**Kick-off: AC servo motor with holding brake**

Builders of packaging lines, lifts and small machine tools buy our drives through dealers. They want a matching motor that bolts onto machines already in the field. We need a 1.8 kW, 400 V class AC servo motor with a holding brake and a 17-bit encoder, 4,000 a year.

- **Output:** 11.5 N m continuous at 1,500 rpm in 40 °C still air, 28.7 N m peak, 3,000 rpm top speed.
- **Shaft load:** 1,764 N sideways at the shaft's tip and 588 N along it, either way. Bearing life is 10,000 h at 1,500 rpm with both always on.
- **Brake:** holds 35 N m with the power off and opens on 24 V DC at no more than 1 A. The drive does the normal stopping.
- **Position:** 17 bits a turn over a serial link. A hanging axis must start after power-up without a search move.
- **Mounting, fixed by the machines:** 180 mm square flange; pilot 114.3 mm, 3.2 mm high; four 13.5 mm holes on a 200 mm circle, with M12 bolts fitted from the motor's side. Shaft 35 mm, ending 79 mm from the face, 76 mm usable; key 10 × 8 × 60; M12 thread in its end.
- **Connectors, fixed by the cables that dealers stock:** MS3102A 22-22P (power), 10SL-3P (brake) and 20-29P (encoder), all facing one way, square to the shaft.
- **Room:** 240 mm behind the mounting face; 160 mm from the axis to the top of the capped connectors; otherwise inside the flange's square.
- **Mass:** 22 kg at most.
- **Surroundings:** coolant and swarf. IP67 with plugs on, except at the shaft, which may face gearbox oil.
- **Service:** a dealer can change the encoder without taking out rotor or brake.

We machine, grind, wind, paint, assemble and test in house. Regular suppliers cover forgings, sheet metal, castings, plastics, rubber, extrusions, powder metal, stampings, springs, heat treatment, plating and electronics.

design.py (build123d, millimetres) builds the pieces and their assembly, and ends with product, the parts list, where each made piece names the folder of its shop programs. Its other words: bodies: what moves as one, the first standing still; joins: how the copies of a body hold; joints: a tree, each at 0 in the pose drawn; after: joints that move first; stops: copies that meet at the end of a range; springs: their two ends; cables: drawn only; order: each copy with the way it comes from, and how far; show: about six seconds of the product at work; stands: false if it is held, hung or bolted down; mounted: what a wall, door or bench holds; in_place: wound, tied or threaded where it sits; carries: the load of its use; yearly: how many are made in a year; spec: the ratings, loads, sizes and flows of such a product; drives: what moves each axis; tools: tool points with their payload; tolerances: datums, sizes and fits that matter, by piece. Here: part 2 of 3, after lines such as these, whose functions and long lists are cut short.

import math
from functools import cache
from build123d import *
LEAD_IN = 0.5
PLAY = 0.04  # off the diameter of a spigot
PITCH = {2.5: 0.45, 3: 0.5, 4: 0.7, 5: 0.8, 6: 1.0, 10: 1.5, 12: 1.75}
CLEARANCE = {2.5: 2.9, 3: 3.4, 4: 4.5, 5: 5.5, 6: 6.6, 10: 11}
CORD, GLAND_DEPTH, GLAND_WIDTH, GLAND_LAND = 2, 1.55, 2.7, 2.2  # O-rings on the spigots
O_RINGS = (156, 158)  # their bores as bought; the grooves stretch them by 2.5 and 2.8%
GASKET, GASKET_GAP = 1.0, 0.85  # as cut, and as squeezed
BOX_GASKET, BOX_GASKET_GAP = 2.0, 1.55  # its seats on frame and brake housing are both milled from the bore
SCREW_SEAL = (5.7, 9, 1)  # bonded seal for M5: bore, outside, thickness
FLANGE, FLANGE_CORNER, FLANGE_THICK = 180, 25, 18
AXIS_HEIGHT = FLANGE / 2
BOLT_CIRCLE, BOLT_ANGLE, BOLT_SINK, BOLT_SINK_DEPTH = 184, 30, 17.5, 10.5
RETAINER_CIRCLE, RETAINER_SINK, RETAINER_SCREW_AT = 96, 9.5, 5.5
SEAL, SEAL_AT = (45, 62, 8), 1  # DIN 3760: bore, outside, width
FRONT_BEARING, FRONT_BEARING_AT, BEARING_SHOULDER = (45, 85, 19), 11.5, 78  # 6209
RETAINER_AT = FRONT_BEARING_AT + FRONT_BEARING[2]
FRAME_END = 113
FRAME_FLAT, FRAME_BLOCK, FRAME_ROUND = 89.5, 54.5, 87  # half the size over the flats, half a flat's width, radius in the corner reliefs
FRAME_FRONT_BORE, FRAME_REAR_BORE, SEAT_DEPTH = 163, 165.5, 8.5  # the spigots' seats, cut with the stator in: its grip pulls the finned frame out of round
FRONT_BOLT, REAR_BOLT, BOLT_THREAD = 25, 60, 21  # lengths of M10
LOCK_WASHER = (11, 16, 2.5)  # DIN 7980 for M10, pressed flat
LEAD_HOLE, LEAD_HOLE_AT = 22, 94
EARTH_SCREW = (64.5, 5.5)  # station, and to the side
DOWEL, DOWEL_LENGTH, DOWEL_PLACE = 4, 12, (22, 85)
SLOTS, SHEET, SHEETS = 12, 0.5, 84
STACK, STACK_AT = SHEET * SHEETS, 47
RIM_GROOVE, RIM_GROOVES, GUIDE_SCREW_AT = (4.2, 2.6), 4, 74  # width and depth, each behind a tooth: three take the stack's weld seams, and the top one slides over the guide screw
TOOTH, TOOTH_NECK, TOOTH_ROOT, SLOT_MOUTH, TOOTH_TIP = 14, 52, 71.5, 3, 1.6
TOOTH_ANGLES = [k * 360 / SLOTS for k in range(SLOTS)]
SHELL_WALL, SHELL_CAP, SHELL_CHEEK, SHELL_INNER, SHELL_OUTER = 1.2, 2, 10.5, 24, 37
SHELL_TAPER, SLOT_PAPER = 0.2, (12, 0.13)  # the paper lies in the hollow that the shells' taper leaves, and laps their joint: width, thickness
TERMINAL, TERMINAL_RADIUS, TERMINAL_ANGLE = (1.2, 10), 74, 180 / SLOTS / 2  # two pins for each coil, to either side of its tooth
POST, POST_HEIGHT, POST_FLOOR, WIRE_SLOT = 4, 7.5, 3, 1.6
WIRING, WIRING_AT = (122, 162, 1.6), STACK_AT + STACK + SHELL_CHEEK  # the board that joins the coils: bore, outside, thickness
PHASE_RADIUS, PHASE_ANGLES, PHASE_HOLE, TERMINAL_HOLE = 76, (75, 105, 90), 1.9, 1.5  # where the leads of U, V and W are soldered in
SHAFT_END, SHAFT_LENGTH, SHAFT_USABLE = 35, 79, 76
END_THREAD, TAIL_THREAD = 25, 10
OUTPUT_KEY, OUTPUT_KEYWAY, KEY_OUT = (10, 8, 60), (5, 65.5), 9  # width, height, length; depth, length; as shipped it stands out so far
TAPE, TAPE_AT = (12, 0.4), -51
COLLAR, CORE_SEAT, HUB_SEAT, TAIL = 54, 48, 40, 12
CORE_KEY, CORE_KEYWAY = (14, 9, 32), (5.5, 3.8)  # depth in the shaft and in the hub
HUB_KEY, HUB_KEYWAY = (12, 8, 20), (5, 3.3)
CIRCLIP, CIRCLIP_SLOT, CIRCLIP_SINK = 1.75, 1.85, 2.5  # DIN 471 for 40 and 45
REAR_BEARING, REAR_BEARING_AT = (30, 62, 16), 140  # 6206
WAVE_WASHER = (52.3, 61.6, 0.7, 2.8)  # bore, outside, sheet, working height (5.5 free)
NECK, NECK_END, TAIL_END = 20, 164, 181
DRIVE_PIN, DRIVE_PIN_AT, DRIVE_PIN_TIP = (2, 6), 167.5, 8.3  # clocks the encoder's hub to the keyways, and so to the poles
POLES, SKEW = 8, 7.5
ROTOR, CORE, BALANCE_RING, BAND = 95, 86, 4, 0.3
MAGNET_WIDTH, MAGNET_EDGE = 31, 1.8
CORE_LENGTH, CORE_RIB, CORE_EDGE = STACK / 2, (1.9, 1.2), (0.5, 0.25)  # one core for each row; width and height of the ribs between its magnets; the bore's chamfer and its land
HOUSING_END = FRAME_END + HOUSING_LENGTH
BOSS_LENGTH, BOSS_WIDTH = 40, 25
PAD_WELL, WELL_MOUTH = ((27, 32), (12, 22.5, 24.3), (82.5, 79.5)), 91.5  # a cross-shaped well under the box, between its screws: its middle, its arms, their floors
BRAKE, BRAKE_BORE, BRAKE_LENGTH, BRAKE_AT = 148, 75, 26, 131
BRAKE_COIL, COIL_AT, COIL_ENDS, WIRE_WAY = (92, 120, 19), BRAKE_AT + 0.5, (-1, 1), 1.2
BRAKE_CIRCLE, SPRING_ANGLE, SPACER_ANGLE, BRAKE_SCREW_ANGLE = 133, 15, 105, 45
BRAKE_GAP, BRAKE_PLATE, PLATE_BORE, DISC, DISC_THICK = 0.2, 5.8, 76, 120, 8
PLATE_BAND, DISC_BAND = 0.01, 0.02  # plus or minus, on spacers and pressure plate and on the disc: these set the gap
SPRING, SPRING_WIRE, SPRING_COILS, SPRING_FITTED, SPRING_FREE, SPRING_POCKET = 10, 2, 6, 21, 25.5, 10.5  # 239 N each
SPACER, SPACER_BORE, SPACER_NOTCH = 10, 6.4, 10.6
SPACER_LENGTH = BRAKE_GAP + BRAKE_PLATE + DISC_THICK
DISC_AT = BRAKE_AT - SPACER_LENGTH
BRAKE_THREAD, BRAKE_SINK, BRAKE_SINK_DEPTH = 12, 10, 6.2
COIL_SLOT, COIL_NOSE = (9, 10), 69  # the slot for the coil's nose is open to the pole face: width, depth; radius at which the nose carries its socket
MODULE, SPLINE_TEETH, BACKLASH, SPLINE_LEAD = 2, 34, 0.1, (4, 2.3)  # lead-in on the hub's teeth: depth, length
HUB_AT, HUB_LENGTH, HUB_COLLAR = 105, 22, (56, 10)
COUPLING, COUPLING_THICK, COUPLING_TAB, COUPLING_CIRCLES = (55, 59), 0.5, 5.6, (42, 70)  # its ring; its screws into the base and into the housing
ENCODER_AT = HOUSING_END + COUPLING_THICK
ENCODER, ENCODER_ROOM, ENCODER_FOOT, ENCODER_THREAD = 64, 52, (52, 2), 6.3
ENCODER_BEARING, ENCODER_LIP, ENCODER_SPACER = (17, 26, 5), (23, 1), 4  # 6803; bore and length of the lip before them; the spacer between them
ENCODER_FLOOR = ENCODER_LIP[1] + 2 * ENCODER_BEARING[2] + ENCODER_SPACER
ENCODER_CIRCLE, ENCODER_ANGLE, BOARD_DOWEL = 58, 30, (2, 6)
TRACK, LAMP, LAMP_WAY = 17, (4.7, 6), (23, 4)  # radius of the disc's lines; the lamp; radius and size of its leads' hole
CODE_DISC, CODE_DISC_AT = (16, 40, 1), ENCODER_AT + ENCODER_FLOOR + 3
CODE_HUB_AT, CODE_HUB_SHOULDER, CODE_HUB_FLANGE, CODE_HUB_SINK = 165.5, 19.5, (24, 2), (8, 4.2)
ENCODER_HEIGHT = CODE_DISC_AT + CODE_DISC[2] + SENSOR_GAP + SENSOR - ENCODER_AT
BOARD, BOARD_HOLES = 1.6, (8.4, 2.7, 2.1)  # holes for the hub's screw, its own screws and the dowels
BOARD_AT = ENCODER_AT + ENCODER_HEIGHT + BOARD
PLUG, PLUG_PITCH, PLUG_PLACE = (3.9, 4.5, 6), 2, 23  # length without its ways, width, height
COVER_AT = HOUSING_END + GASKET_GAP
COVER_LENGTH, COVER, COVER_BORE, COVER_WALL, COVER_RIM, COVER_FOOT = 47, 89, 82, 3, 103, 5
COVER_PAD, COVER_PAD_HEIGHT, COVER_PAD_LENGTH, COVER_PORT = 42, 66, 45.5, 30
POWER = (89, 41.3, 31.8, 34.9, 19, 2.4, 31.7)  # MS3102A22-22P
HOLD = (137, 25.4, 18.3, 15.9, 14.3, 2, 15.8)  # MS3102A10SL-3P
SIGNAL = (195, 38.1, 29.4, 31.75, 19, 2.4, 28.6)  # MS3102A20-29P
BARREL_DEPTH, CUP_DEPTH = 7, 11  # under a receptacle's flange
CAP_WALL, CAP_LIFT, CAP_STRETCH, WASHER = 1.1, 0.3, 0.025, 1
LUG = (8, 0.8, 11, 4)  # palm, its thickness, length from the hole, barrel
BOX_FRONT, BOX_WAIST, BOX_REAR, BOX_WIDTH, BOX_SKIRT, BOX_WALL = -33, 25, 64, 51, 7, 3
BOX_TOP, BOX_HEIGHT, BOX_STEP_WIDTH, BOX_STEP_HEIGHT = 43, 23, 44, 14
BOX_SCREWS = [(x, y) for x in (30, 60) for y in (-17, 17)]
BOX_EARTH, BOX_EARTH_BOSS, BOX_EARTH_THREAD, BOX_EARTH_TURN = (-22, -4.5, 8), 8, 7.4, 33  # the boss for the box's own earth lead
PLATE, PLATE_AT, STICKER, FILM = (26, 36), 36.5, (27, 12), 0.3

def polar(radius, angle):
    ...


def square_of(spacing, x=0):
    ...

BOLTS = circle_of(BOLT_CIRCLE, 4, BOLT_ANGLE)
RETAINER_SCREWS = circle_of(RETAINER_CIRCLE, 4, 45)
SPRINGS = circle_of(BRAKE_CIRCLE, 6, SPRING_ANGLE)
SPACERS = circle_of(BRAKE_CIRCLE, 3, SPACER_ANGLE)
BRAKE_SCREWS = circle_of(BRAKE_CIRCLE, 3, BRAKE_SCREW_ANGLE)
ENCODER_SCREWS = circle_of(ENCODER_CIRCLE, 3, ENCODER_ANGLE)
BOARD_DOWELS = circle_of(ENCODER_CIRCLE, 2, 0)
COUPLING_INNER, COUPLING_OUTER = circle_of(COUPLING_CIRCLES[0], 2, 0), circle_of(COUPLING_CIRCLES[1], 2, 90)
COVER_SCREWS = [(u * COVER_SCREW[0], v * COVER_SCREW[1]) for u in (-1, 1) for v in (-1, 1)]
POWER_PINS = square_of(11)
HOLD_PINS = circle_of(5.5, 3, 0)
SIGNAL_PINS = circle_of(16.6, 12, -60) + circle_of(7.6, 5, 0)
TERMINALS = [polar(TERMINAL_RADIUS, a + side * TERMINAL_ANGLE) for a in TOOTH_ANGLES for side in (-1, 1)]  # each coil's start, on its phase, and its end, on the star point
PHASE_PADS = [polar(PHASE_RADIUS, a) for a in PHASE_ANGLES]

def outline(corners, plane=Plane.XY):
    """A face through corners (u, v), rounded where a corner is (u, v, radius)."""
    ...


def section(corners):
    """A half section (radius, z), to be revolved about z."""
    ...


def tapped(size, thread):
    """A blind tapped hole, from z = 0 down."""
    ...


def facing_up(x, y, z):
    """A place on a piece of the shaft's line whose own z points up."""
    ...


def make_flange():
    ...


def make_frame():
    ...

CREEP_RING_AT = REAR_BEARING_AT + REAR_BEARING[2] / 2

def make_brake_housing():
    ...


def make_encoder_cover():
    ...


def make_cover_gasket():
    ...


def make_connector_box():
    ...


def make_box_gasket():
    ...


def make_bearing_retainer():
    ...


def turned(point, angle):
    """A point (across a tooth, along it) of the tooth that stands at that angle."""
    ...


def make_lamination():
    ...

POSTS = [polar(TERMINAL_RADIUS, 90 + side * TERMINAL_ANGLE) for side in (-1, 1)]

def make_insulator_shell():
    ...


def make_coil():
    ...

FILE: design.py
def make_slot_paper():
    """It lines the slot that follows the tooth along x."""
    width, thick = SLOT_PAPER
    half, sides = 180 / SLOTS, []
    for back in (0, thick):
        flank, low, high = TOOTH / 2 + SHELL_WALL - back, TOOTH_NECK + SHELL_WALL - back, TOOTH_ROOT - SHELL_WALL + back
        wall = lambda side, angle: [turned((side * x, y), angle) for x, y in ((SHELL_INNER / 2, low), (flank, low), (flank, high))]
        sides.append([*wall(-1, 0), polar(high / math.cos(math.radians(half)), half), *wall(1, 2 * half)[::-1]])
    with BuildPart() as paper:
        extrude(outline(sides[0] + sides[1][::-1]), width / 2, both=True)
    return paper.part


def make_wiring_board():
    bore, outside, thick = WIRING
    with BuildPart() as board:
        add(tube(bore, outside, thick))
        for spots, size in ((TERMINALS, TERMINAL_HOLE), (PHASE_PADS, PHASE_HOLE)):
            with Locations(*spots):
                Hole(size / 2)
    return board.part


# ---------------------------------------------------------------- rotor

ROTOR_AT = STACK_AT - BALANCE_RING
ROTOR_END = STACK_AT + STACK + BALANCE_RING
HUB_END = HUB_AT + HUB_LENGTH
REAR_SEAT_END = REAR_BEARING_AT + REAR_BEARING[2] + 1
# Ground seats: diameter with its fit
SEATS = {"end": (SHAFT_END - 0.01, -SHAFT_LENGTH, SHAFT_USABLE - SHAFT_LENGTH), "front": (FRONT_BEARING[0] + 0.01, 0.5, RETAINER_AT), "core": (CORE_SEAT + 0.05, ROTOR_AT, ROTOR_END + 1),
         "hub": (HUB_SEAT + 0.02, HUB_AT, REAR_BEARING_AT), "rear": (REAR_BEARING[0] + 0.01, REAR_BEARING_AT, REAR_SEAT_END), "tail": (TAIL - 0.02, NECK_END, TAIL_END)}
CIRCLIP_GROOVES = {"front": FRONT_BEARING_AT - CIRCLIP_SLOT, "hub": HUB_END}
KEYWAYS = [(SHAFT_END, OUTPUT_KEY[0], OUTPUT_KEYWAY[0], -SHAFT_LENGTH - OUTPUT_KEY[0], OUTPUT_KEYWAY[1] - SHAFT_LENGTH),  # seat, width, depth, from, to
           (CORE_SEAT, CORE_KEY[0], CORE_KEYWAY[0], STACK_AT + (STACK - CORE_KEY[2]) / 2, STACK_AT + (STACK + CORE_KEY[2]) / 2),
           (HUB_SEAT, HUB_KEY[0], HUB_KEYWAY[0], HUB_AT + (HUB_LENGTH - HUB_KEY[2]) / 2, HUB_AT + (HUB_LENGTH + HUB_KEY[2]) / 2)]


def shaft_profile():
    """Radius and station from the shaft's end to its tail."""
    (end, z0, z1), (front, z2, z3), (core, z4, z5), (hub, z6, z7), (rear, _, z8), (tail, z9, z10) = [(d / 2, a, b) for d, a, b in SEATS.values()]
    free = CORE_SEAT / 2 - 1
    return [(end - 1, z0), (end, z0 + 1), (end, z1), (front - 1.5, z1), (front, z2), (front, z3), (COLLAR / 2 - LEAD_IN, z3), (COLLAR / 2, z3 + LEAD_IN), (COLLAR / 2, z4 - LEAD_IN), (COLLAR / 2 - LEAD_IN, z4),
            (core, z4), (core, z5), (free, z5 + 3), (free, z6), (hub, z6), (hub, z7 - LEAD_IN), (hub - LEAD_IN, z7), (rear, z7), (rear, z8 - 1), (rear - LEAD_IN, z8), (NECK / 2, z8),
            (NECK / 2, z9 - LEAD_IN), (NECK / 2 - LEAD_IN, z9), (tail, z9), (tail, z10 - LEAD_IN), (tail - LEAD_IN, z10)]


def groove_floor(seat):
    return round(SEATS[seat][0]) - CIRCLIP_SINK


def make_shaft():
    with BuildPart() as shaft:
        revolve(section([(0, -SHAFT_LENGTH), *shaft_profile(), (0, TAIL_END)]))
        for seat, z in CIRCLIP_GROOVES.items():
            revolve(section([(groove_floor(seat) / 2, z), (COLLAR / 2, z), (COLLAR / 2, z + CIRCLIP_SLOT), (groove_floor(seat) / 2, z + CIRCLIP_SLOT)]), mode=Mode.SUBTRACT)
        for seat, width, depth, start, end in KEYWAYS:
            with BuildSketch(Plane.XZ.offset(depth - seat / 2)):
                with Locations((0, (start + end) / 2)):
                    SlotOverall(end - start, width, rotation=90)
            extrude(amount=-2 * depth, mode=Mode.SUBTRACT)
        with Locations(Location((0, 0, -SHAFT_LENGTH), (180, 0, 0))):
            add(tapped(12, END_THREAD), mode=Mode.SUBTRACT)
        with Locations((0, 0, TAIL_END)):
            add(tapped(4, TAIL_THREAD), mode=Mode.SUBTRACT)
        with Locations(facing_up(0, DRIVE_PIN_TIP, DRIVE_PIN_AT)):
            Hole(DRIVE_PIN[0] / 2, DRIVE_PIN[1])
    return shaft.part


def bush_profile(bore, outside, length, edge=LEAD_IN):
    """Bore and outside of a turned ring, each from z = 0 up, with their lead-ins."""
    return [[(d / 2 + way * edge, 0), (d / 2, edge), (d / 2, length - edge), (d / 2 + way * edge, length)] for d, way in ((bore, 1), (outside, -1))]


def bush_section(inside, outside):
    return section(inside + outside[::-1])


BALANCE_PROFILE = bush_profile(CORE_SEAT - 0.05, ROTOR, BALANCE_RING)  # 0.1 tight, of which heat takes 0.05


def core_outline():
    """The ribs stand half the skew off the keyway, so that the second core, turned over, offsets its row by all of it."""
    with BuildSketch() as sketch:
        Circle(CORE / 2)
        with PolarLocations(CORE / 2, POLES, 180 / POLES + SKEW / 2):
            RectangleRounded(2 * CORE_RIB[1], CORE_RIB[0], 0.4)
    return sketch.sketch


def core_hole(bore):
    with BuildSketch() as sketch:
        Circle(bore / 2)
        RectangleRounded(CORE_KEY[0], CORE_SEAT / 2 + CORE_KEYWAY[1], 0.3, align=(Align.CENTER, Align.MIN))
    return sketch.sketch


def core_compact(bore):
    chamfer_size, land = CORE_EDGE
    mouth = CORE_SEAT / 2 + land
    with BuildPart() as core:
        extrude(core_outline() - core_hole(bore), CORE_LENGTH, dir=(0, 0, 1))
        for z, way in ((0, 1), (CORE_LENGTH, -1)):
            revolve(section([(0, z), (mouth + chamfer_size, z), (mouth, z + way * chamfer_size), (0, z + way * chamfer_size)]), mode=Mode.SUBTRACT)
    return core.part


def make_rotor_core():
    return core_compact(CORE_SEAT)


def make_balance_ring():
    with BuildPart() as ring:
        revolve(bush_section(*BALANCE_PROFILE))
    return ring.part


def make_magnet():  # thin edges smooth the torque
    seat, half = CORE / 2 + 0.03, MAGNET_WIDTH / 2
    edge = math.sqrt(seat**2 - half**2)
    with BuildPart() as magnet:
        with BuildSketch():
            with BuildLine():
                ThreePointArc((edge, -half), (seat, 0), (edge, half))
                ThreePointArc((edge + MAGNET_EDGE, -half), (ROTOR / 2, 0), (edge + MAGNET_EDGE, half))
                for y in (-half, half):
                    Line((edge, y), (edge + MAGNET_EDGE, y))
            make_face()
        extrude(amount=CORE_LENGTH - 0.1)
    return magnet.part


def tube(bore, outside, length):
    with BuildPart() as part:
        revolve(section([(bore / 2, 0), (outside / 2, 0), (outside / 2, length), (bore / 2, length)]))
    return part.part


def make_magnet_band():
    return tube(ROTOR + 0.04, ROTOR + 2 * BAND, ROTOR_END - ROTOR_AT - 2 * LEAD_IN)


def make_output_key():
    width, height, length = OUTPUT_KEY
    with BuildPart() as key:
        Box(width, height, length, align=(Align.CENTER, Align.MIN, Align.MIN))
        chamfer(key.edges().filter_by(Axis.Z), 0.4)
    return key.part


def round_key(width, height, length):
    with BuildPart() as key:
        with BuildSketch(Plane.XZ):
            SlotOverall(length, width, rotation=90)
        extrude(amount=-height)
        chamfer(key.edges().group_by(Axis.Y)[-1], 0.4)
    return key.part


def make_key_tape():
    width, thick = TAPE
    top, half = SHAFT_END / 2 - OUTPUT_KEYWAY[0] + OUTPUT_KEY[1], OUTPUT_KEY[0] / 2
    touch = math.degrees(math.atan2(top, half) - math.acos(SHAFT_END / 2 / math.hypot(half, top)))
    with BuildPart() as tape:
        with BuildSketch():
            for grow, mode in ((thick, Mode.ADD), (0, Mode.SUBTRACT)):
                Circle(SHAFT_END / 2 + grow, mode=mode)
                add(outline([polar(SHAFT_END / 2 + grow, touch), (half + grow / 2, top + grow), (-half - grow / 2, top + grow), polar(SHAFT_END / 2 + grow, 180 - touch)]), mode=mode)
        extrude(amount=width)
    return tape.part


# ---------------------------------------------------------------- brake

BRAKE_PROFILE = bush_profile(BRAKE_BORE, BRAKE - 2 * PLAY, BRAKE_LENGTH)
SPACER_PROFILE = bush_profile(SPACER_BORE, SPACER, SPACER_LENGTH, 0.3)
SPLINE_TIP = MODULE * (SPLINE_TEETH + 2)
HUB_PROFILE = (bush_profile(HUB_SEAT, HUB_SEAT, HUB_LENGTH)[0],
               [(HUB_COLLAR[0] / 2 - LEAD_IN, 0), (HUB_COLLAR[0] / 2, LEAD_IN), (HUB_COLLAR[0] / 2, HUB_COLLAR[1]), (SPLINE_TIP / 2, HUB_COLLAR[1]), (SPLINE_TIP / 2, HUB_LENGTH - SPLINE_LEAD[1]), (SPLINE_TIP / 2 - SPLINE_LEAD[0], HUB_LENGTH)])


def make_brake_body():
    inner, outer, depth = BRAKE_COIL
    with BuildPart() as body:
        revolve(bush_section(*BRAKE_PROFILE))
        add(tube(inner, outer, depth), mode=Mode.SUBTRACT)
        with Locations(*SPRINGS):
            Hole(SPRING_POCKET / 2, SPRING_FITTED - BRAKE_GAP)
        with Locations(*[Location((x, y, 0), (180, 0, 0)) for x, y in SPACERS]):
            add(tapped(6, BRAKE_THREAD), mode=Mode.SUBTRACT)
        with Locations(*[(x, y, BRAKE_LENGTH) for x, y in BRAKE_SCREWS]):
            add(tapped(5, BRAKE_THREAD), mode=Mode.SUBTRACT)
        with Locations((0, (inner + outer) / 4, 0)):
            Box(COIL_SLOT[0], BRAKE / 2, COIL_SLOT[1], align=(Align.CENTER, Align.MIN, Align.MIN), mode=Mode.SUBTRACT)
    return body.part


def make_brake_coil():
    inner, outer, depth = BRAKE_COIL
    with BuildPart() as coil:
        add(tube(inner + 0.4, outer - 0.4, depth - 0.5))
        with Locations((0, COIL_NOSE, 0)):  # the wire's ends rise through the nose to the socket
            Box(COIL_SLOT[0] - 0.4, COIL_NOSE - (inner + outer) / 4, COIL_SLOT[1] - 0.7, align=(Align.CENTER, Align.MAX, Align.MIN))
        with Locations(*[facing_up(x, COIL_NOSE, HOLD[0] - COIL_AT) for x in COIL_ENDS]):
            Hole(WIRE_WAY / 2, COIL_NOSE - outer / 2)
    return coil.part


def make_brake_spring():
    return tube(SPRING - 2 * SPRING_WIRE, SPRING, SPRING_FITTED)


def make_brake_spacer():
    with BuildPart() as spacer:
        revolve(bush_section(*SPACER_PROFILE))
    return spacer.part


def make_pressure_plate():
    with BuildPart() as plate:
        with BuildSketch():
            Circle(BRAKE / 2)
            Circle(PLATE_BORE / 2, mode=Mode.SUBTRACT)
            with PolarLocations(BRAKE_CIRCLE / 2 + SPACER, 3, SPACER_ANGLE):  # it slides on the spacers, which take its torque
                SlotCenterToCenter(2 * SPACER, SPACER_NOTCH, mode=Mode.SUBTRACT)
        extrude(amount=BRAKE_PLATE)
    return plate.part


def make_cover_plate():
    with BuildPart() as plate:
        with BuildSketch():
            Circle(BRAKE / 2)
            Circle(PLATE_BORE / 2, mode=Mode.SUBTRACT)
            with Locations(*SPACERS):
                Circle(CLEARANCE[6] / 2, mode=Mode.SUBTRACT)
        extrude(amount=BRAKE_PLATE)
    return plate.part


def spline(root, tip, thinner):
    """Involute teeth of 20 degrees between two radii."""
    pitch, angle = MODULE * SPLINE_TEETH / 2, math.radians(20)
    base, involute = pitch * math.cos(angle), lambda a: math.tan(a) - a
    half = lambda r: math.degrees((math.pi * MODULE / 2 - thinner) / (2 * pitch) + involute(angle) - involute(math.acos(min(base / r, 1))))
    with BuildSketch() as teeth:
        with BuildLine():
            for k in range(SPLINE_TEETH):
                middle = k * 360 / SPLINE_TEETH
                for side in (-1, 1):
                    ThreePointArc(*[polar(r, middle + side * half(r)) for r in (root, pitch, tip)])
                ThreePointArc(*[polar(tip, middle + side * half(tip)) for side in (-1, 0, 1)])
                ThreePointArc(*[polar(root, middle + a) for a in (half(root), 180 / SPLINE_TEETH, 360 / SPLINE_TEETH - half(root))])
        make_face()
    return teeth.sketch


def make_brake_hub():
    with BuildPart() as hub:
        revolve(bush_section(*HUB_PROFILE))
        extrude(spline(SPLINE_TIP / 2 - 2.25 * MODULE, SPLINE_TIP / 2 + 0.2, BACKLASH), HUB_LENGTH, dir=(0, 0, 1), mode=Mode.INTERSECT)
        Box(HUB_KEY[0], HUB_SEAT / 2 + HUB_KEYWAY[1], HUB_LENGTH, align=(Align.CENTER, Align.MIN, Align.MIN), mode=Mode.SUBTRACT)
    return hub.part


def make_friction_disc():
    with BuildPart() as disc:
        face = [(SPLINE_TIP / 2 - 2 * MODULE, 2), (SPLINE_TIP / 2 + 1, 1), (PLATE_BORE / 2 + 1, 1), (PLATE_BORE / 2 + 2, 0), (DISC / 2, 0)]  # its teeth have a lead-in on both sides
        revolve(section(face + [(r, DISC_THICK - z) for r, z in face[::-1]]))
        extrude(spline(SPLINE_TIP / 2 - 1.8 * MODULE, SPLINE_TIP / 2 + 0.4, -BACKLASH), DISC_THICK, dir=(0, 0, 1), mode=Mode.SUBTRACT)
    return disc.part


# ---------------------------------------------------------------- encoder

ENCODER_BORE = ENCODER_BEARING[1] + 0.02  # room for the retaining compound
ENCODER_PROFILE = ([(ENCODER_LIP[0] / 2, 0), (ENCODER_LIP[0] / 2, ENCODER_LIP[1]), (ENCODER_BORE / 2, ENCODER_LIP[1]), (ENCODER_BORE / 2, ENCODER_FLOOR - 0.3), (ENCODER_BORE / 2 + 0.3, ENCODER_FLOOR),
                    (ENCODER_ROOM / 2, ENCODER_FLOOR), (ENCODER_ROOM / 2, ENCODER_HEIGHT)],
                   [(ENCODER_FOOT[0] / 2, 0), (ENCODER_FOOT[0] / 2, ENCODER_FOOT[1]), *[(r, z + ENCODER_FOOT[1]) for r, z in bush_profile(0, ENCODER, ENCODER_HEIGHT - ENCODER_FOOT[1])[1]]])
ENCODER_SPACER_PROFILE = bush_profile(ENCODER_LIP[0], ENCODER_BEARING[1] - 0.1, ENCODER_SPACER, 0.3)
ENCODER_BEARINGS_AT = [ENCODER_AT + ENCODER_LIP[1], ENCODER_AT + ENCODER_FLOOR - ENCODER_BEARING[2]]
CODE_HUB, CODE_SHOULDER, CODE_SEAT = ENCODER_BEARING[0] + 0.01, ENCODER_AT + ENCODER_FLOOR - CODE_HUB_AT, CODE_DISC_AT - CODE_HUB_AT
CODE_HUB_LENGTH = CODE_SEAT + CODE_DISC[2]
CODE_PILOT = CODE_DISC[0] - 0.1  # this play lets the disc be centred by its lines
DRIVE_SLOT = (DRIVE_PIN[0] + 0.15, DRIVE_PIN_AT - CODE_HUB_AT + DRIVE_PIN[0] * 0.75)  # width, depth
LAMP_PLACE, LAMP_WAY_PLACE = (0, -TRACK), (0, -LAMP_WAY[0])
BOARD_DOWEL_DEPTH = BOARD_DOWEL[1] - BOARD


def code_hub_profile(journal=CODE_HUB):
    sink, flange = CODE_HUB_LENGTH - CODE_HUB_SINK[1], CODE_SEAT - CODE_HUB_FLANGE[1]
    return ([(TAIL / 2 + LEAD_IN, 0), (TAIL / 2, LEAD_IN), (TAIL / 2, TAIL_END - CODE_HUB_AT), (CLEARANCE[4] / 2, TAIL_END - CODE_HUB_AT), (CLEARANCE[4] / 2, sink), (CODE_HUB_SINK[0] / 2, sink), (CODE_HUB_SINK[0] / 2, CODE_HUB_LENGTH)],
            [(journal / 2 - LEAD_IN, 0), (journal / 2, LEAD_IN), (journal / 2, CODE_SHOULDER), (CODE_HUB_SHOULDER / 2, CODE_SHOULDER), (CODE_HUB_SHOULDER / 2, flange), (CODE_HUB_FLANGE[0] / 2, flange),
             (CODE_HUB_FLANGE[0] / 2, CODE_SEAT), (CODE_PILOT / 2, CODE_SEAT), (CODE_PILOT / 2, CODE_HUB_LENGTH)])


def make_encoder_base():
    with BuildPart() as base:
        revolve(bush_section(*ENCODER_PROFILE))
        for spot, size in ((LAMP_PLACE, LAMP[0] + 0.1), (LAMP_WAY_PLACE, LAMP_WAY[1])):
            with Locations(spot):
                Hole(size / 2)
        with Locations(*[(x, y, ENCODER_HEIGHT) for x, y in BOARD_DOWELS]):
            Hole(BOARD_DOWEL[0] / 2, BOARD_DOWEL_DEPTH)
        with Locations(*[(x, y, ENCODER_HEIGHT) for x, y in ENCODER_SCREWS], *[Location((x, y, 0), (180, 0, 0)) for x, y in COUPLING_INNER]):
            add(tapped(2.5, ENCODER_THREAD), mode=Mode.SUBTRACT)
    return base.part


def make_encoder_hub():
    with BuildPart() as hub:
        revolve(bush_section(*code_hub_profile()))
        Box(DRIVE_SLOT[0], CODE_HUB, DRIVE_SLOT[1], align=(Align.CENTER, Align.MIN, Align.MIN), mode=Mode.SUBTRACT)
    return hub.part


def make_encoder_spacer():
    with BuildPart() as spacer:
        revolve(bush_section(*ENCODER_SPACER_PROFILE))
    return spacer.part


def make_encoder_coupling():
    """A slender ring that gives sideways and along the shaft, but not round it: two tabs hold the base, and two, square to them, the housing."""
    bore, outside = COUPLING
    middle = (bore + outside) / 4
    with BuildPart() as coupling:
        with BuildSketch() as flat:
            Circle(outside / 2)
            Circle(bore / 2, mode=Mode.SUBTRACT)
            for circle, first in zip(COUPLING_CIRCLES, (0, 90)):
                with PolarLocations((middle + circle / 2) / 2, 2, first):
                    Rectangle(abs(middle - circle / 2), COUPLING_TAB)
                with PolarLocations(circle / 2, 2, first):
                    Circle(COUPLING_TAB / 2)
                    Circle(CLEARANCE[2.5] / 2, mode=Mode.SUBTRACT)
            fillet([v for v in flat.vertices() if abs(min(abs(v.X), abs(v.Y)) - COUPLING_TAB / 2) < 0.01 and abs(math.hypot(v.X, v.Y) - middle) < 1.1], 1.5)
        extrude(amount=COUPLING_THICK)
    return coupling.part


def make_encoder_board():
    with BuildPart() as board:
        Cylinder(ENCODER / 2, BOARD, align=(Align.CENTER, Align.CENTER, Align.MIN))
        for spots, size in zip(([(0, 0)], ENCODER_SCREWS, BOARD_DOWELS), BOARD_HOLES):
            with Locations(*spots):
                Hole(size / 2)
    return board.part


def make_encoder_lamp():
    with BuildPart() as lamp:
        revolve(section([(0, 1 - LAMP[1]), (LAMP[0] / 2, 1 - LAMP[1]), (LAMP[0] / 2, 0), (LAMP[0] / 2 + 0.4, 0), (LAMP[0] / 2 + 0.4, 0.4), (LAMP[0] / 2 - 0.4, 0.4), (LAMP[0] / 2 - 0.4, 2, 1.5), (0, 2)]))
    return lamp.part


def keyed_socket(ways):
    length, width, height = PLUG[0] + ways * PLUG_PITCH, *PLUG[1:]
    with BuildPart() as socket:
        Box(length, width, height, align=(Align.CENTER, Align.CENTER, Align.MIN))
        with Locations((0, 0, 1.5)):
            Box(length - 1.2, width - 1.2, height, align=(Align.CENTER, Align.CENTER, Align.MIN), mode=Mode.SUBTRACT)
        with Locations((0, width / 2, 1.5)):  # the keyway
            Box(ways, 2, height, align=(Align.CENTER, Align.CENTER, Align.MIN), mode=Mode.SUBTRACT)
    return socket.part


def keyed_plug(ways):
    length, width, height = PLUG[0] + ways * PLUG_PITCH, *PLUG[1:]
    with BuildPart() as plug:
        Box(length - 1.14, width - 1.14, height - 1.5, align=(Align.CENTER, Align.CENTER, Align.MIN))
        Box(ways - 0.2, width / 2, height - 1.5, align=(Align.CENTER, Align.MIN, Align.MIN))
        with Locations((0, 0, height - 1.5)):
            Box(length, width, 1.5, align=(Align.CENTER, Align.CENTER, Align.MIN))
    return plug.part


# ---------------------------------------------------------------- standard parts


def receptacle(sizes, pins, pin):
    """A box-mounting receptacle with its keyed shell, pins and solder cups; the flange's underside is z = 0."""
    _, flange, spacing, thread, height, thick, barrel = sizes
    with BuildPart() as part:
        with BuildSketch():
            RectangleRounded(flange, flange, 3)
            with Locations(*square_of(spacing)):
                Circle(3.2 / 2, mode=Mode.SUBTRACT)
        extrude(amount=thick)
        top, floor, room = thick + height, thick + 3, thread / 2 - 2
        revolve(section([(0, -BARREL_DEPTH), (barrel / 2, -BARREL_DEPTH), (barrel / 2, 0), (thread / 2, 0), (thread / 2, top - 0.7), (thread / 2 - 0.7, top), (room, top), (room, floor), (0, floor)]))
        with Locations((0, room, floor)):
            Box(1.8, 2, height - 4, align=(Align.CENTER, Align.CENTER, Align.MIN))
        with Locations(*[(x, y, -CUP_DEPTH) for x, y in pins]):
            Cylinder(pin / 2, CUP_DEPTH + top - 4, align=(Align.CENTER, Align.CENTER, Align.MIN))
    return part.part


def receptacle_gasket(sizes):
    _, flange, spacing, *_, barrel = sizes
    with BuildPart() as gasket:
        with BuildSketch():
            RectangleRounded(flange, flange, 3)
            Circle(barrel / 2 + 0.2, mode=Mode.SUBTRACT)
            with Locations(*square_of(spacing)):
                Circle(CLEARANCE[3] / 2, mode=Mode.SUBTRACT)
        extrude(amount=GASKET)
    return gasket.part


def shipping_cap(sizes, crown):
    """A dip-moulded cap with its drip in the middle; its mouth is z = 0."""
    thread, height = sizes[3], sizes[4] - CAP_LIFT
    with BuildPart() as cap:
        with BuildSketch(Plane.XZ):
            for radius, top, mode in ((thread / 2 + CAP_WALL, height + crown, Mode.ADD), (thread / 2 * (1 - CAP_STRETCH), height + crown - CAP_WALL, Mode.SUBTRACT)):
                add(outline([(0, 0), (radius, 0), (radius, top - crown * 0.3, crown * 1.2 - (0 if mode == Mode.ADD else 1.5 * CAP_WALL)), (radius * 0.4, top - crown * 0.03, radius), (0, top)]), mode=mode)
            add(outline([(0, height + crown - 0.5), (1.6, height + crown - 0.5), (1.3, height + crown + 0.6, 0.5), (0, height + crown + 0.6)]))
        revolve()
    return cap.part


def screw_blank(size, length, head):
    return section([(0, -length), (size * 0.42, -length), (size / 2, size * 0.08 - length), (size / 2, 0), *head, (0, head[-1][1])])


def socket_screw(size, length, button=False):
    """ISO 4762, or ISO 7380 with a button head."""
    head, height, key = (10.5, 3.3, 4) if button else {2.5: (4.5, 2.5, 2), 4: (7, 4, 3), 5: (8.5, 5, 4), 10: (16, 10, 8)}[size]
    with BuildPart() as screw:
        revolve(screw_blank(size, length, [(head / 2, 0), (head / 2, 0.6), (head * 0.4, height * 0.75, 3), (head / 4, height)] if button else [(head / 2, 0), (head / 2, height * 0.9), (head / 2 - height * 0.1, height)]))
        with BuildSketch(Plane.XY.offset(height)):
            RegularPolygon(key / 2, 6, major_radius=False)
        extrude(amount=-height * 0.55, mode=Mode.SUBTRACT)
    return screw.part


def washer_screw(size, length):
    """A cross-recessed pan head with its captive washer, whose underside is z = 0."""
    washer, head, height = {3: (7, 5.6, 2.4), 4: (8, 7, 2.8)}[size]
    with BuildPart() as screw:
        revolve(screw_blank(size, length - WASHER, [(washer / 2, 0), (washer / 2, WASHER), (head / 2, WASHER), (head / 2, WASHER + height, height * 0.6)]))
        with BuildSketch(Plane.XY.offset(WASHER + height)):
            Rectangle(size, size / 4)
            Rectangle(size / 4, size)
        extrude(amount=-height * 0.6, mode=Mode.SUBTRACT)
    return screw.part


def bearing_rings(sizes, balls=9):
    """The inner ring with the balls in their cage, and the outer ring with its seals"""
    bore, outside, width = sizes
    pitch, ball = (bore + outside) / 4, 0.15 * (outside - bore)
    land, rim, seal = pitch - 0.62 * ball, pitch + 0.75 * ball, (0.6, 1.8)
    with BuildPart() as inner:
        revolve(section([(bore / 2, 0, 1), (land, 0), (land, width), (bore / 2, width, 1)]))
        with Locations((0, 0, width / 2)):
            Torus(pitch, ball - 0.2, mode=Mode.SUBTRACT)
            with PolarLocations(pitch, balls):
                Sphere(ball, rotation=(90, 0, 0))
        with Locations((0, 0, width / 2 - 0.8)):
            add(tube(2 * pitch - 0.7 * ball, 2 * pitch + 0.7 * ball, 1.6))
    with BuildPart() as outer:
        side = [(rim, seal[1]), (land + 0.03, seal[1]), (land + 0.03, seal[0]), (rim, seal[0]), (rim, 0), (outside / 2, 0, 1)]
        revolve(section(side + [(r, width - z, *edge) for r, z, *edge in side[::-1]]))
        with Locations((0, 0, width / 2)):
            Torus(pitch, ball + 0.02, mode=Mode.SUBTRACT)
    return inner.part, outer.part


def make_lock_washer():
    bore, outside, thick = LOCK_WASHER
    with BuildPart() as washer:
        add(tube(bore, outside, thick))
        with Locations(Location((outside / 2, 0, thick / 2), (30, 0, 0))):  # the slanting split
            Box(outside / 2, 0.4, 4 * thick, mode=Mode.SUBTRACT)
    return washer.part


def make_shaft_seal():
    """Its closed back, with the dust lip, is z = 0; it seals toward its open side."""
    r, h, w = SEAL[0] / 2, (SEAL[1] - SEAL[0]) / 2, SEAL[2]
    ring = [(0.93, 0), (1, 0.1), (1, 0.9), (0.93, 1), (0.76, 1), (0.72, 0.95), (0.72, 0.28)]
    lip = [(0.3, 0.28), (0.25, 0.42), (0.3, 0.56), (0.3, 0.76), (0.36, 0.8), (0.36, 0.88), (0.3, 0.95), (0.23, 0.95), (0, 0.72), (0.16, 0.34), (0.13, 0.22), (0, 0.12), (0, 0.07), (0.14, 0.09), (0.22, 0)]
    with BuildPart() as seal:
        with BuildSketch(Plane.XZ):
            add(outline([(r + a * h, b * w) for a, b in ring] + [(r + a * w, b * w) for a, b in lip]))
            with Locations((r + 0.34 * w, 0.66 * w)):
                Circle(0.07 * w)  # the garter spring
        revolve()
    return seal.part


def circlip(groove, lug, back):
    inner, across = groove / 2, 5.3
    with BuildPart() as ring:
        with BuildSketch():
            with Locations((0, 0.2 * back)):
                Circle(inner + 0.8 * back)
            with Locations((-across, -0.6 * inner), (across, -0.6 * inner)):
                Rectangle(5, inner + lug, align=(Align.CENTER, Align.MAX))
            Circle(inner + lug, mode=Mode.INTERSECT)
            Circle(inner, mode=Mode.SUBTRACT)
            Rectangle(2 * across - 5, inner + 2 * lug, align=(Align.CENTER, Align.MAX), mode=Mode.SUBTRACT)
            with Locations(*[(x, -math.sqrt((inner + lug - 2.5) ** 2 - across**2)) for x in (-across, across)]):
                Circle(1.25, mode=Mode.SUBTRACT)
        extrude(amount=CIRCLIP)
    return ring.part


def make_wave_washer():
    bore, outside, sheet, height = WAVE_WASHER
    wave = (height - sheet) / 2
    rims = [Edge.make_spline([(*polar(d / 2, a), wave + wave * math.cos(math.radians(3 * a))) for a in range(0, 360, 10)], periodic=True) for d in (bore, outside)]
    with BuildPart() as washer:
        extrude(Face.make_surface_from_curves(*rims), amount=sheet, dir=(0, 0, 1))
    return washer.part


def o_ring(bore):  # with that bore as it sits
    with BuildPart() as ring:
        Torus((bore + CORD) / 2, CORD / 2)
    return ring.part


def dowel_pin(size, length):  # ISO 2338
    with BuildPart() as dowel:
        Cylinder(size / 2, length, align=(Align.CENTER, Align.CENTER, Align.MIN))
        chamfer(dowel.edges().filter_by(GeomType.CIRCLE), size / 10)
    return dowel.part

def spring_pin(size, length):  # ISO 8752, as it sits in its hole
    with BuildPart() as pin:
        add(tube(0.6 * size, size, length))
        chamfer(pin.edges().filter_by(GeomType.CIRCLE).group_by(SortBy.RADIUS)[-1], size / 10)
        Box(size, size / 10, length, align=(Align.MIN, Align.CENTER, Align.MIN), mode=Mode.SUBTRACT)
    return pin.part


def grommet(hole, length, wall):
    r, edge, tight = hole / 2, 0.4 * wall, hole / 2 * 1.03
    with BuildPart() as bush:
        revolve(section([(r - wall, -length, edge), (tight, -length, edge), (tight, 0), (r + wall, 0), (r + wall, wall), (r - wall, wall, 2 * edge)]))
    return bush.part


def make_earth_lug():
    palm, thick, length, barrel = LUG
    with BuildPart() as lug:
        with BuildSketch():
            Circle(palm / 2)
            Rectangle(length, barrel - 1, align=(Align.MIN, Align.CENTER))
            Circle(4.3 / 2, mode=Mode.SUBTRACT)
        extrude(amount=thick)
        with BuildSketch(Plane.YZ.offset(length)):
            with Locations((0, barrel / 2 + 0.1)):
                Circle(barrel / 2)
                Circle(barrel / 2 - thick, mode=Mode.SUBTRACT)
        extrude(amount=-5)
    return lug.part


def make_rating_plate():
    with BuildPart() as plate:
        with BuildSketch():
            RectangleRounded(*PLATE, 1.5)
        extrude(amount=FILM)
    return plate.part


def make_voltage_sticker():
    with BuildPart() as sticker:
        with BuildSketch():
            SlotOverall(*STICKER)
        extrude(amount=FILM)
    return sticker.part


# ---------------------------------------------------------------- places


def at(station, x=0, y=0, turn=0):
    """A place on the shaft's line, z toward the rear."""
    return Location(Plane(origin=(station, x, AXIS_HEIGHT + y), x_dir=(0, 1, 0), z_dir=(1, 0, 0))) * Rot(0, 0, turn)


def back(station, x=0, y=0, turn=0):
    """The same, z toward the shaft's end."""
    return at(station, x, y, turn) * Rot(0, 180, 0)


TOP = AXIS_HEIGHT + FRAME_FLAT
BOX_BASE = TOP + BOX_GASKET_GAP
POWER_SEAT, HOLD_SEAT, SIGNAL_SEAT = (z + GASKET_GAP for z in (BOX_BASE + BOX_HEIGHT, BOX_BASE + BOX_STEP_HEIGHT, AXIS_HEIGHT + COVER_PAD_HEIGHT))
SQUEEZE = (GASKET + GASKET_GAP) / 2  # from a gasket's underside to the face that presses it
GLAND = GLAND_LAND + GLAND_WIDTH / 2
SHEETS_AT = [STACK_AT + k * SHEET for k in range(SHEETS)]
TERMINAL_AT = STACK_AT + STACK + POST_FLOOR
BOX_LUG = Pos(POWER[0], 0, BOX_BASE) * Location(BOX_EARTH) * Rot(0, 0, BOX_EARTH_TURN) * Rot(180, 0, 0)
BRAKE_SOCKET = Pos(HOLD[0], 0, AXIS_HEIGHT + COIL_NOSE) * Rot(0, 0, 90)
BOX_SLOPE = math.degrees(math.atan2((BOX_WIDTH - 0.6 - BOX_TOP) / 2, BOX_HEIGHT - BOX_SKIRT))
STICKER_PLACE = Location((POWER[0], -(BOX_WIDTH - 0.6 + BOX_TOP) / 4, BOX_BASE + (BOX_SKIRT + BOX_HEIGHT) / 2), (90 - BOX_SLOPE, 0, 0))

if __name__ == "__main__":
    lamination, shell, coil, magnet, balance_ring = make_lamination(), make_insulator_shell(), make_coil(), make_magnet(), make_balance_ring()
    slot_paper, terminal, board_dowel, earth_lug = make_slot_paper(), dowel_pin(*TERMINAL), dowel_pin(*BOARD_DOWEL), make_earth_lug()
    core, spring, spacer, lock_washer, screw_seal = make_rotor_core(), make_brake_spring(), make_brake_spacer(), make_lock_washer(), tube(*SCREW_SEAL)
    front_inner, front_outer = bearing_rings(FRONT_BEARING)
    rear_inner, rear_outer = bearing_rings(REAR_BEARING)
    small_inner, small_outer = bearing_rings(ENCODER_BEARING, 14)
    front_bolt, rear_bolt, retainer_screw = socket_screw(10, FRONT_BOLT), socket_screw(10, REAR_BOLT), socket_screw(5, 30)
    plate_screw, brake_screw, cover_screw, encoder_screw = socket_screw(6, 30, button=True), socket_screw(5, 16), socket_screw(4, 12), socket_screw(2.5, 6)
    long_screw, screw, short_screw, earth_screw, bush = washer_screw(3, 35), washer_screw(3, 25), washer_screw(3, 8), washer_screw(4, 8), grommet(LEAD_HOLE, 6.5, 1.2)
    assembly = Compound(children=[
        at(0) * make_flange(),  # Flange-1
        at(FLANGE_THICK) * make_frame(),  # Frame-1
        at(FRAME_END) * make_brake_housing(),  # Brake housing-1
        at(COVER_AT) * make_encoder_cover(),  # Encoder cover-1
        at(COVER_AT - SQUEEZE) * make_cover_gasket(),  # Cover gasket-1
        Pos(POWER[0], 0, BOX_BASE) * make_connector_box(),  # Connector box-1
        Pos(POWER[0], 0, (TOP + BOX_BASE - BOX_GASKET) / 2) * make_box_gasket(),  # Box gasket-1
        at(RETAINER_AT) * make_bearing_retainer(),  # Bearing retainer-1
        *[at(z) * lamination for z in SHEETS_AT],  # Lamination
        *[place(z, turn=a - 90) * shell for place, z in ((back, STACK_AT), (at, STACK_AT + STACK)) for a in TOOTH_ANGLES],  # Insulator shell
        *[at(STACK_AT + STACK / 2, turn=a - 90) * coil for a in TOOTH_ANGLES],  # Stator coil
        *[at(STACK_AT + STACK / 2, turn=a) * slot_paper for a in TOOTH_ANGLES],  # Slot paper
        *[at(TERMINAL_AT, *p) * terminal for p in TERMINALS],  # Terminal pin
        at(WIRING_AT) * make_wiring_board(),  # Wiring board-1
        at(0) * make_shaft(),  # Shaft-1
        at(-SHAFT_LENGTH - KEY_OUT, y=SHAFT_END / 2 - OUTPUT_KEYWAY[0]) * make_output_key(),  # Output key-1
        at(TAPE_AT) * make_key_tape(),  # Key tape-1
        *[place * core for place in (back(STACK_AT + CORE_LENGTH), at(STACK_AT + CORE_LENGTH))],  # Rotor core
        at(STACK_AT + STACK / 2, y=CORE_SEAT / 2 - CORE_KEYWAY[0]) * round_key(*CORE_KEY),  # Core key-1
        *[at(z) * balance_ring for z in (ROTOR_AT, STACK_AT + STACK)],  # Balance ring
        *[at(STACK_AT + 0.05 + row * CORE_LENGTH, turn=k * 360 / POLES + (row - 0.5) * SKEW) * magnet for row in range(2) for k in range(POLES)],  # Magnet
        at(ROTOR_AT + LEAD_IN) * make_magnet_band(),  # Magnet band-1
        at(FRONT_BEARING_AT) * front_inner,  # Front bearing inner ring-1
        at(FRONT_BEARING_AT) * front_outer,  # Front bearing outer ring-1
        at(REAR_BEARING_AT) * rear_inner,  # Rear bearing inner ring-1
        at(REAR_BEARING_AT) * rear_outer,  # Rear bearing outer ring-1
        at(FRONT_BEARING_AT - CIRCLIP) * circlip(groove_floor("front"), 6.7, 4.7),  # Bearing circlip-1
        at(HUB_END) * circlip(groove_floor("hub"), 6, 4.4),  # Hub circlip-1
        at(REAR_BEARING_AT + REAR_BEARING[2]) * make_wave_washer(),  # Wave washer-1
        at(CREEP_RING_AT) * o_ring(REAR_BEARING[1]),  # Bearing O-ring-1
        back(SEAL_AT + SEAL[2]) * make_shaft_seal(),  # Shaft seal-1
        at(FLANGE_THICK + GLAND) * o_ring(FRAME_FRONT_BORE - 2 * GLAND_DEPTH),  # Flange O-ring-1
        at(FRAME_END - GLAND) * o_ring(FRAME_REAR_BORE - 2 * GLAND_DEPTH),  # Housing O-ring-1
        at(FRAME_END - DOWEL_LENGTH * 2 / 3, *DOWEL_PLACE) * dowel_pin(DOWEL, DOWEL_LENGTH),  # Dowel-1
        Pos(GUIDE_SCREW_AT, 0, TOP) * washer_screw(4, 10),  # Guide screw-1
        at(HUB_AT) * make_brake_hub(),  # Brake hub-1
        at(HUB_AT + HUB_LENGTH / 2, y=HUB_SEAT / 2 - HUB_KEYWAY[0]) * round_key(*HUB_KEY),  # Hub key-1
        at(DISC_AT) * make_friction_disc(),  # Friction disc-1
        at(DISC_AT - BRAKE_PLATE) * make_cover_plate(),  # Cover plate-1
        at(DISC_AT + DISC_THICK) * make_pressure_plate(),  # Pressure plate-1
        at(BRAKE_AT) * make_brake_body(),  # Brake body-1
        at(COIL_AT) * make_brake_coil(),  # Brake coil-1
        BRAKE_SOCKET * keyed_socket(2),  # Brake socket-1
        BRAKE_SOCKET * Pos(0, 0, 1.5) * keyed_plug(2),  # Brake plug-1
        *[at(BRAKE_AT - BRAKE_GAP, *p) * spring for p in SPRINGS],  # Brake spring
        *[at(DISC_AT, *p) * spacer for p in SPACERS],  # Brake spacer
        Pos(DRIVE_PIN_AT, 0, AXIS_HEIGHT + DRIVE_PIN_TIP - DRIVE_PIN[1]) * spring_pin(*DRIVE_PIN),  # Drive pin-1
        at(HOUSING_END) * make_encoder_coupling(),  # Encoder coupling-1
        at(ENCODER_AT) * make_encoder_base(),  # Encoder base-1
        at(ENCODER_AT + ENCODER_FLOOR, *LAMP_PLACE) * make_encoder_lamp(),  # Encoder lamp-1
        at(ENCODER_AT + ENCODER_FLOOR, *LAMP_WAY_PLACE) * grommet(LAMP_WAY[1], 5.3, 0.7),  # Lamp bush-1
        at(CODE_HUB_AT) * make_encoder_hub(),  # Encoder hub-1
        *[at(z) * small_inner for z in ENCODER_BEARINGS_AT],  # Encoder bearing inner ring
        *[at(z) * small_outer for z in ENCODER_BEARINGS_AT],  # Encoder bearing outer ring
        at(ENCODER_BEARINGS_AT[1] - ENCODER_SPACER) * make_encoder_spacer(),  # Encoder spacer-1
        at(CODE_DISC_AT) * tube(*CODE_DISC),  # Encoder disc-1
        *[at(BOARD_AT - BOARD_DOWEL[1], *p) * board_dowel for p in BOARD_DOWELS],  # Board dowel
        at(BOARD_AT - BOARD) * make_encoder_board(),  # Encoder board-1
        at(BOARD_AT, y=PLUG_PLACE) * keyed_socket(5),  # Encoder socket-1
        at(BOARD_AT + 1.5, y=PLUG_PLACE) * keyed_plug(5),  # Encoder plug-1
        *[Pos(x, 0, AXIS_HEIGHT + y) * bush for x, y in ((LEAD_HOLE_AT, FRAME_FLAT), (HOLD[0], PAD_WELL[2][0]))],  # Lead bush
        *[place * earth_lug for place in (Pos(*EARTH_SCREW, TOP), BOX_LUG)],  # Earth lug
        Pos(POWER[0], 0, POWER_SEAT) * receptacle(POWER, POWER_PINS, 3.6),  # Power receptacle-1
        Pos(HOLD[0], 0, HOLD_SEAT) * receptacle(HOLD, HOLD_PINS, 1.6),  # Brake receptacle-1
        Pos(SIGNAL[0], 0, SIGNAL_SEAT) * receptacle(SIGNAL, SIGNAL_PINS, 1.6),  # Encoder receptacle-1
        Pos(POWER[0], 0, POWER_SEAT - SQUEEZE) * receptacle_gasket(POWER),  # Gasket 22-1
        Pos(HOLD[0], 0, HOLD_SEAT - SQUEEZE) * receptacle_gasket(HOLD),  # Gasket 10-1
        Pos(SIGNAL[0], 0, SIGNAL_SEAT - SQUEEZE) * receptacle_gasket(SIGNAL),  # Gasket 20-1
        Pos(POWER[0], 0, POWER_SEAT + POWER[5] + CAP_LIFT) * shipping_cap(POWER, 6.5),  # Large cap-1
        Pos(HOLD[0], 0, HOLD_SEAT + HOLD[5] + CAP_LIFT) * shipping_cap(HOLD, 4.5),  # Small cap-1
        Pos(SIGNAL[0], 0, SIGNAL_SEAT + SIGNAL[5] + CAP_LIFT) * shipping_cap(SIGNAL, 6),  # Middle cap-1
        Pos(PLATE_AT, 0, TOP) * make_rating_plate(),  # Rating plate-1
        STICKER_PLACE * make_voltage_sticker(),  # Voltage sticker-1
        *[back(BOLT_SINK_DEPTH, *p) * front_bolt for p in BOLTS],  # Front bolt
        *[at(FRAME_END + BOSS_LENGTH, *p) * lock_washer for p in BOLTS],  # Lock washer
        *[at(FRAME_END + BOSS_LENGTH + LOCK_WASHER[2], *p) * rear_bolt for p in BOLTS],  # Rear bolt
        *[back(RETAINER_SCREW_AT, *p) * retainer_screw for p in RETAINER_SCREWS],  # Retainer screw
        *[back(DISC_AT - BRAKE_PLATE, *p) * plate_screw for p in SPACERS],  # Plate screw
        *[at(HOUSING_END - BRAKE_SINK_DEPTH + SCREW_SEAL[2], *p) * brake_screw for p in BRAKE_SCREWS],  # Brake screw
        *[at(z, *p) * screw_seal for z, spots in ((RETAINER_SCREW_AT, RETAINER_SCREWS), (HOUSING_END - BRAKE_SINK_DEPTH, BRAKE_SCREWS)) for p in spots],  # Screw seal
        *[at(COVER_AT + COVER_FOOT, *p) * cover_screw for p in COVER_SCREWS],  # Cover screw
        at(CODE_HUB_AT + CODE_HUB_LENGTH - CODE_HUB_SINK[1]) * socket_screw(4, 10),  # Hub screw-1
        *[place(z, *p) * encoder_screw for place, z, spots in ((at, BOARD_AT, ENCODER_SCREWS), (back, HOUSING_END, COUPLING_INNER), (at, ENCODER_AT, COUPLING_OUTER)) for p in spots],  # Encoder screw
        *[Pos(x, y, POWER_SEAT + POWER[5]) * long_screw for x, y in square_of(POWER[2], POWER[0])],  # Long screw
        *[Pos(POWER[0] + x, y, BOX_BASE + BOX_STEP_HEIGHT) * screw for x, y in BOX_SCREWS],  # Box screw
        *[Pos(x, y, seat + s[5]) * short_screw for s, seat in ((HOLD, HOLD_SEAT), (SIGNAL, SIGNAL_SEAT)) for x, y in square_of(s[2], s[0])],  # Receptacle screw
        *[place * Pos(0, 0, LUG[1]) * earth_screw for place in (Pos(*EARTH_SCREW, TOP), BOX_LUG)],  # Earth screw
    ])


def point(station, x=0, y=0):
    return [station, x, AXIS_HEIGHT + y]


def copies(name, count):
    return [f"{name}-{k + 1}" for k in range(count)]


def made(folder, material, finish, **more):
    return {"folder": folder, "material": material, "finish": finish, **more}


def bought(name, material, finish, grams, **more):
    return {"bought": name, "material": material, "finish": finish, "grams": grams, **more}


def sems(size, length, grams, washer):
    thread = {"male": True, "d": size, "pitch": PITCH[size], "from": [0, 0, 0], "to": [0, 0, WASHER - length]}
    return bought(f"pan head screw with captive {washer} M{size}x{length}", "steel", "zinc steel", grams, threads=[thread])


def ground_height(radius, height):
    """The tolerance between a ring's two faces."""
    return {"datums": [[radius, 0, 0]], "features": [{"at": [radius, 0, height], "place": PLATE_BAND}]}


def lead(size, finish, *way):
    return {"d": size, "finish": finish, "through": [["stator", list(spot), list(heading)] for spot, heading in way]}


def put(names, way, travel=40):
    return {"put": [names] if isinstance(names, str) else names, "from": way, "travel": travel}


def one_by_one(names, way, travel=40):
    return [put(name, way, travel) for name in names]


def coil_lead(angle, side):
    """From the end of a coil through the slot in its shell to a terminal pin, round which the winder wraps it."""
    across, along = POSTS[side]
    station, heading = STACK_AT + STACK + POST_HEIGHT + 1.2, (0, *polar(1, angle))
    return lead(0.7, "copper", *[(point(station, *turned((across, y), angle)), heading) for y in (TOOTH_ROOT - SHELL_WALL, along - TERMINAL[0] / 2)])


def phase_lead(pad, pin, finish):
    """From the wiring board, up through the bush, to a solder cup."""
    side = round(pad[0] / 20)
    way = [(point(LEAD_HOLE_AT - 1.5, side * 12, 78.3), (0, -side, 0.55)), (point(LEAD_HOLE_AT - 0.5, side * 6.3, 87), (0.05, -side * 0.1, 1))] if side else [(point(LEAD_HOLE_AT - 3, 0, 84.5), (-0.15, 0, 1))]
    return lead(2.4, finish, (point(WIRING_AT, *pad), FRONT), *way, ((POWER[0] + pin[0], pin[1], POWER_SEAT - CUP_DEPTH), UP))


def earth_lead(lug):
    """From the barrel of a lug to the cup of pin D."""
    end, beyond = [(lug * Pos(LUG[2] + more, 0, LUG[3] / 2 + 0.1)).position for more in (0, 1)]
    return lead(2.4, "green plastic", (end, beyond - end), ((POWER[0] + POWER_PINS[1][0], POWER_PINS[1][1], POWER_SEAT - CUP_DEPTH), UP))


def brake_lead(pin, finish):
    """From the plug through the bush to a solder cup."""
    across = math.copysign(PLUG_PITCH / 2, pin[1])
    return lead(1.5, finish, (point(HOLD[0], across, COIL_NOSE + PLUG[2] + 1.5), UP), ((HOLD[0] + pin[0], pin[1], HOLD_SEAT - CUP_DEPTH), UP))


def signal_lead(way, finish):
    """From the plug to a solder cup, in a loop that lets the cover come off far enough to reach the plug."""
    (x, y), mouth, side, bend, low = SIGNAL_PINS[way], BOARD_AT + PLUG[2] + 1.5, (way - 2) * PLUG_PITCH, 4, -25
    loop = [(0, PLUG_PLACE, REAR), (1, PLUG_PLACE - bend, DOWN), (1, low, DOWN), (2, low - bend, REAR), (3, low, UP), (3, PLUG_PLACE - bend, UP)]
    return lead(1.1, finish, *[(point(mouth + k * bend, side, height), heading) for k, height, heading in loop], ((SIGNAL[0] + x, y, SIGNAL_SEAT - CUP_DEPTH), UP))


def lamp_lead(x, finish):
    floor, middle = ENCODER_AT + ENCODER_FLOOR, (TRACK + LAMP_WAY[0]) / 2
    return lead(0.7, finish, (point(floor + 1 - LAMP[1], x, -TRACK), FRONT), (point(ENCODER_AT, x, -TRACK), FRONT), (point(ENCODER_AT - 3, x, -middle), DOWN), (point(ENCODER_AT, x, -LAMP_WAY[0]), REAR),
                (point(floor, x, -LAMP_WAY[0]), REAR), (point(BOARD_AT - BOARD, math.copysign(1.27, x), -LAMP_WAY[0]), REAR))


FRONT, REAR, UP, DOWN = [-1, 0, 0], [1, 0, 0], [0, 0, 1], [0, 0, -1]
LAMINATIONS, PAPERS, PINS, CORES = copies("Lamination", SHEETS), copies("Slot paper", SLOTS), copies("Terminal pin", 2 * SLOTS), copies("Rotor core", 2)
SHELLS, COILS, MAGNETS = copies("Insulator shell", 2 * SLOTS), copies("Stator coil", SLOTS), copies("Magnet", 2 * POLES)
SCREW_SEALS, SMALL_SCREWS = copies("Screw seal", 7), copies("Encoder screw", 7)
SMALL_INNER, SMALL_OUTER = copies("Encoder bearing inner ring", 2), copies("Encoder bearing outer ring", 2)
PAINT, BLACK_STEEL = "#454745 paint", "blackened steel"

product = {
    "name": "AC servo motor 1.8 kW, 400 V, 180 mm flange, with brake",
    "yearly": 4000,
    "pieces": {
        "Flange": made("flange", "aluminium A380", "aluminium"),
        "Frame": made("frame", "aluminium 6063-T6", PAINT),
        "Brake housing": made("brake_housing", "aluminium A380", PAINT),
        "Encoder cover": made("encoder_cover", "aluminium A380", PAINT),
        "Cover gasket": made("cover_gasket", "rubber NBR", "black rubber"),
        "Connector box": made("connector_box", "aluminium A380", "#1c1c1c paint"),
        "Box gasket": made("box_gasket", "rubber NBR", "black rubber"),
        "Bearing retainer": made("bearing_retainer", "structural steel S355", "zinc steel"),
        "Lamination": made("lamination", "electrical steel M400-50A", "steel"),
        "Insulator shell": made("insulator_shell", "PBT-GF30 V0", "#e8e2cf plastic"),
        "Stator coil": bought("enamelled copper wire 0.58, class F, 235 turns", "copper", "copper", 80),
        "Slot paper": bought("folded slot liner, aramid paper 0.13, 12 wide, class H", "aramid paper", "#f2e6b8 plastic", 0.1, flexible=True),
        "Terminal pin": bought("tinned bobbin pin 1.2 x 10 with a knurled foot", "brass", "tin", 0.1),
        "Wiring board": made("wiring_board", "FR4", "green"),
        "Shaft": made("shaft", "steel C45", "bright steel"),
        "Output key": bought("square-ended parallel key DIN6885 B 10 x 8 x 60, steel C45", "steel C45", "bright steel", 37),
        "Key tape": bought("adhesive tape 12 wide", "PVC", "#7f7f82 plastic", 0.7, flexible=True),
        "Rotor core": made("rotor_core", "sintered steel", "steel"),
        "Core key": bought("parallel key DIN6885 A 14 x 9 x 32, steel C45", "steel C45", "bright steel", 28),
        "Balance ring": made("balance_ring", "aluminium 6061-T6", "aluminium"),
        "Magnet": bought("NdFeB arc magnet N38SH 31 x 21 x 4.5, coated", "neodymium", "nickel", 18),
        "Magnet band": bought("aramid roving in epoxy", "aramid", "#c9a83c plastic", 5.5, flexible=True),  # limp while it is wound and stiff once cured
        "Front bearing inner ring": bought("ball bearing 6209-2RS 45 x 85 x 19", "bearing steel 100Cr6", "bright steel", 205),
        "Front bearing outer ring": bought("ball bearing 6209-2RS 45 x 85 x 19", "bearing steel 100Cr6", "bright steel", 210),
        "Rear bearing inner ring": bought("ball bearing 6206-2RS 30 x 62 x 16", "bearing steel 100Cr6", "bright steel", 95),
        "Rear bearing outer ring": bought("ball bearing 6206-2RS 30 x 62 x 16", "bearing steel 100Cr6", "bright steel", 105),
        "Bearing circlip": bought("shaft circlip DIN 471 45 x 1.75, groove 42.5 x 1.85", "spring steel", "blackened spring steel", 7.5, flexible=True),
        "Hub circlip": bought("shaft circlip DIN 471 40 x 1.75, groove 37.5 x 1.85", "spring steel", "blackened spring steel", 6, flexible=True),
        "Wave washer": bought("wave spring washer for bearing 6206, 61.6 x 52.3 x 0.7, 120 N", "spring steel", "bright steel", 4.6, flexible=True),
        "Bearing O-ring": {"bought": f"ORING {REAR_BEARING[1]}x{CORD}"},
        "Shaft seal": bought("rotary shaft seal 45 x 62 x 8, type AS, nbr", "rubber", "black rubber", 25),  # its spring faces the machine's oil; grease between its two lips lets it run without
        "Flange O-ring": bought(f"O-ring {O_RINGS[0]} x {CORD}, NBR 70, stretched into its groove", "rubber NBR", "black rubber", 1.9),
        "Housing O-ring": bought(f"O-ring {O_RINGS[1]} x {CORD}, NBR 70, stretched into its groove", "rubber NBR", "black rubber", 1.9),
        "Dowel": {"bought": f"ISO2338 {DOWEL}x{DOWEL_LENGTH}"},
        "Guide screw": sems(4, 10, 1.9, "spring washer"),  # its tip clocks the stack as that goes in, and carries no torque
        "Brake hub": made("brake_hub", "steel C45", "steel"),
        "Hub key": bought("parallel key DIN6885 A 12 x 8 x 20, steel C45", "steel C45", "bright steel", 13),
        "Friction disc": bought(f"lined brake disc 120 x 8, ground to +-{DISC_BAND}, spline module 2, 34 teeth", "steel disc with linings", "#4a3a30 plastic", 190),
        "Cover plate": made("cover_plate", "steel C45", "steel"),
        "Pressure plate": made("pressure_plate", "mild steel S235", "steel"),
        "Brake body": made("brake_body", "mild steel S235", "zinc steel"),
        "Brake coil": bought("potted magnet coil 24 V DC 18.5 W, 120 x 92 x 18.5", "copper", "copper", 500),
        "Brake socket": bought("keyed wire header, 2 ways, pitch 2, 3 A, 125 C", "PA6-GF30", "white plastic", 0.2),
        "Brake plug": bought("keyed crimp plug, 2 ways, pitch 2, 3 A, 125 C", "PA6-GF30", "white plastic", 0.2),
        "Brake spring": made("brake_spring", "spring steel", "steel"),
        "Brake spacer": made("brake_spacer", "free-cutting steel 11SMnPb30", "steel"),
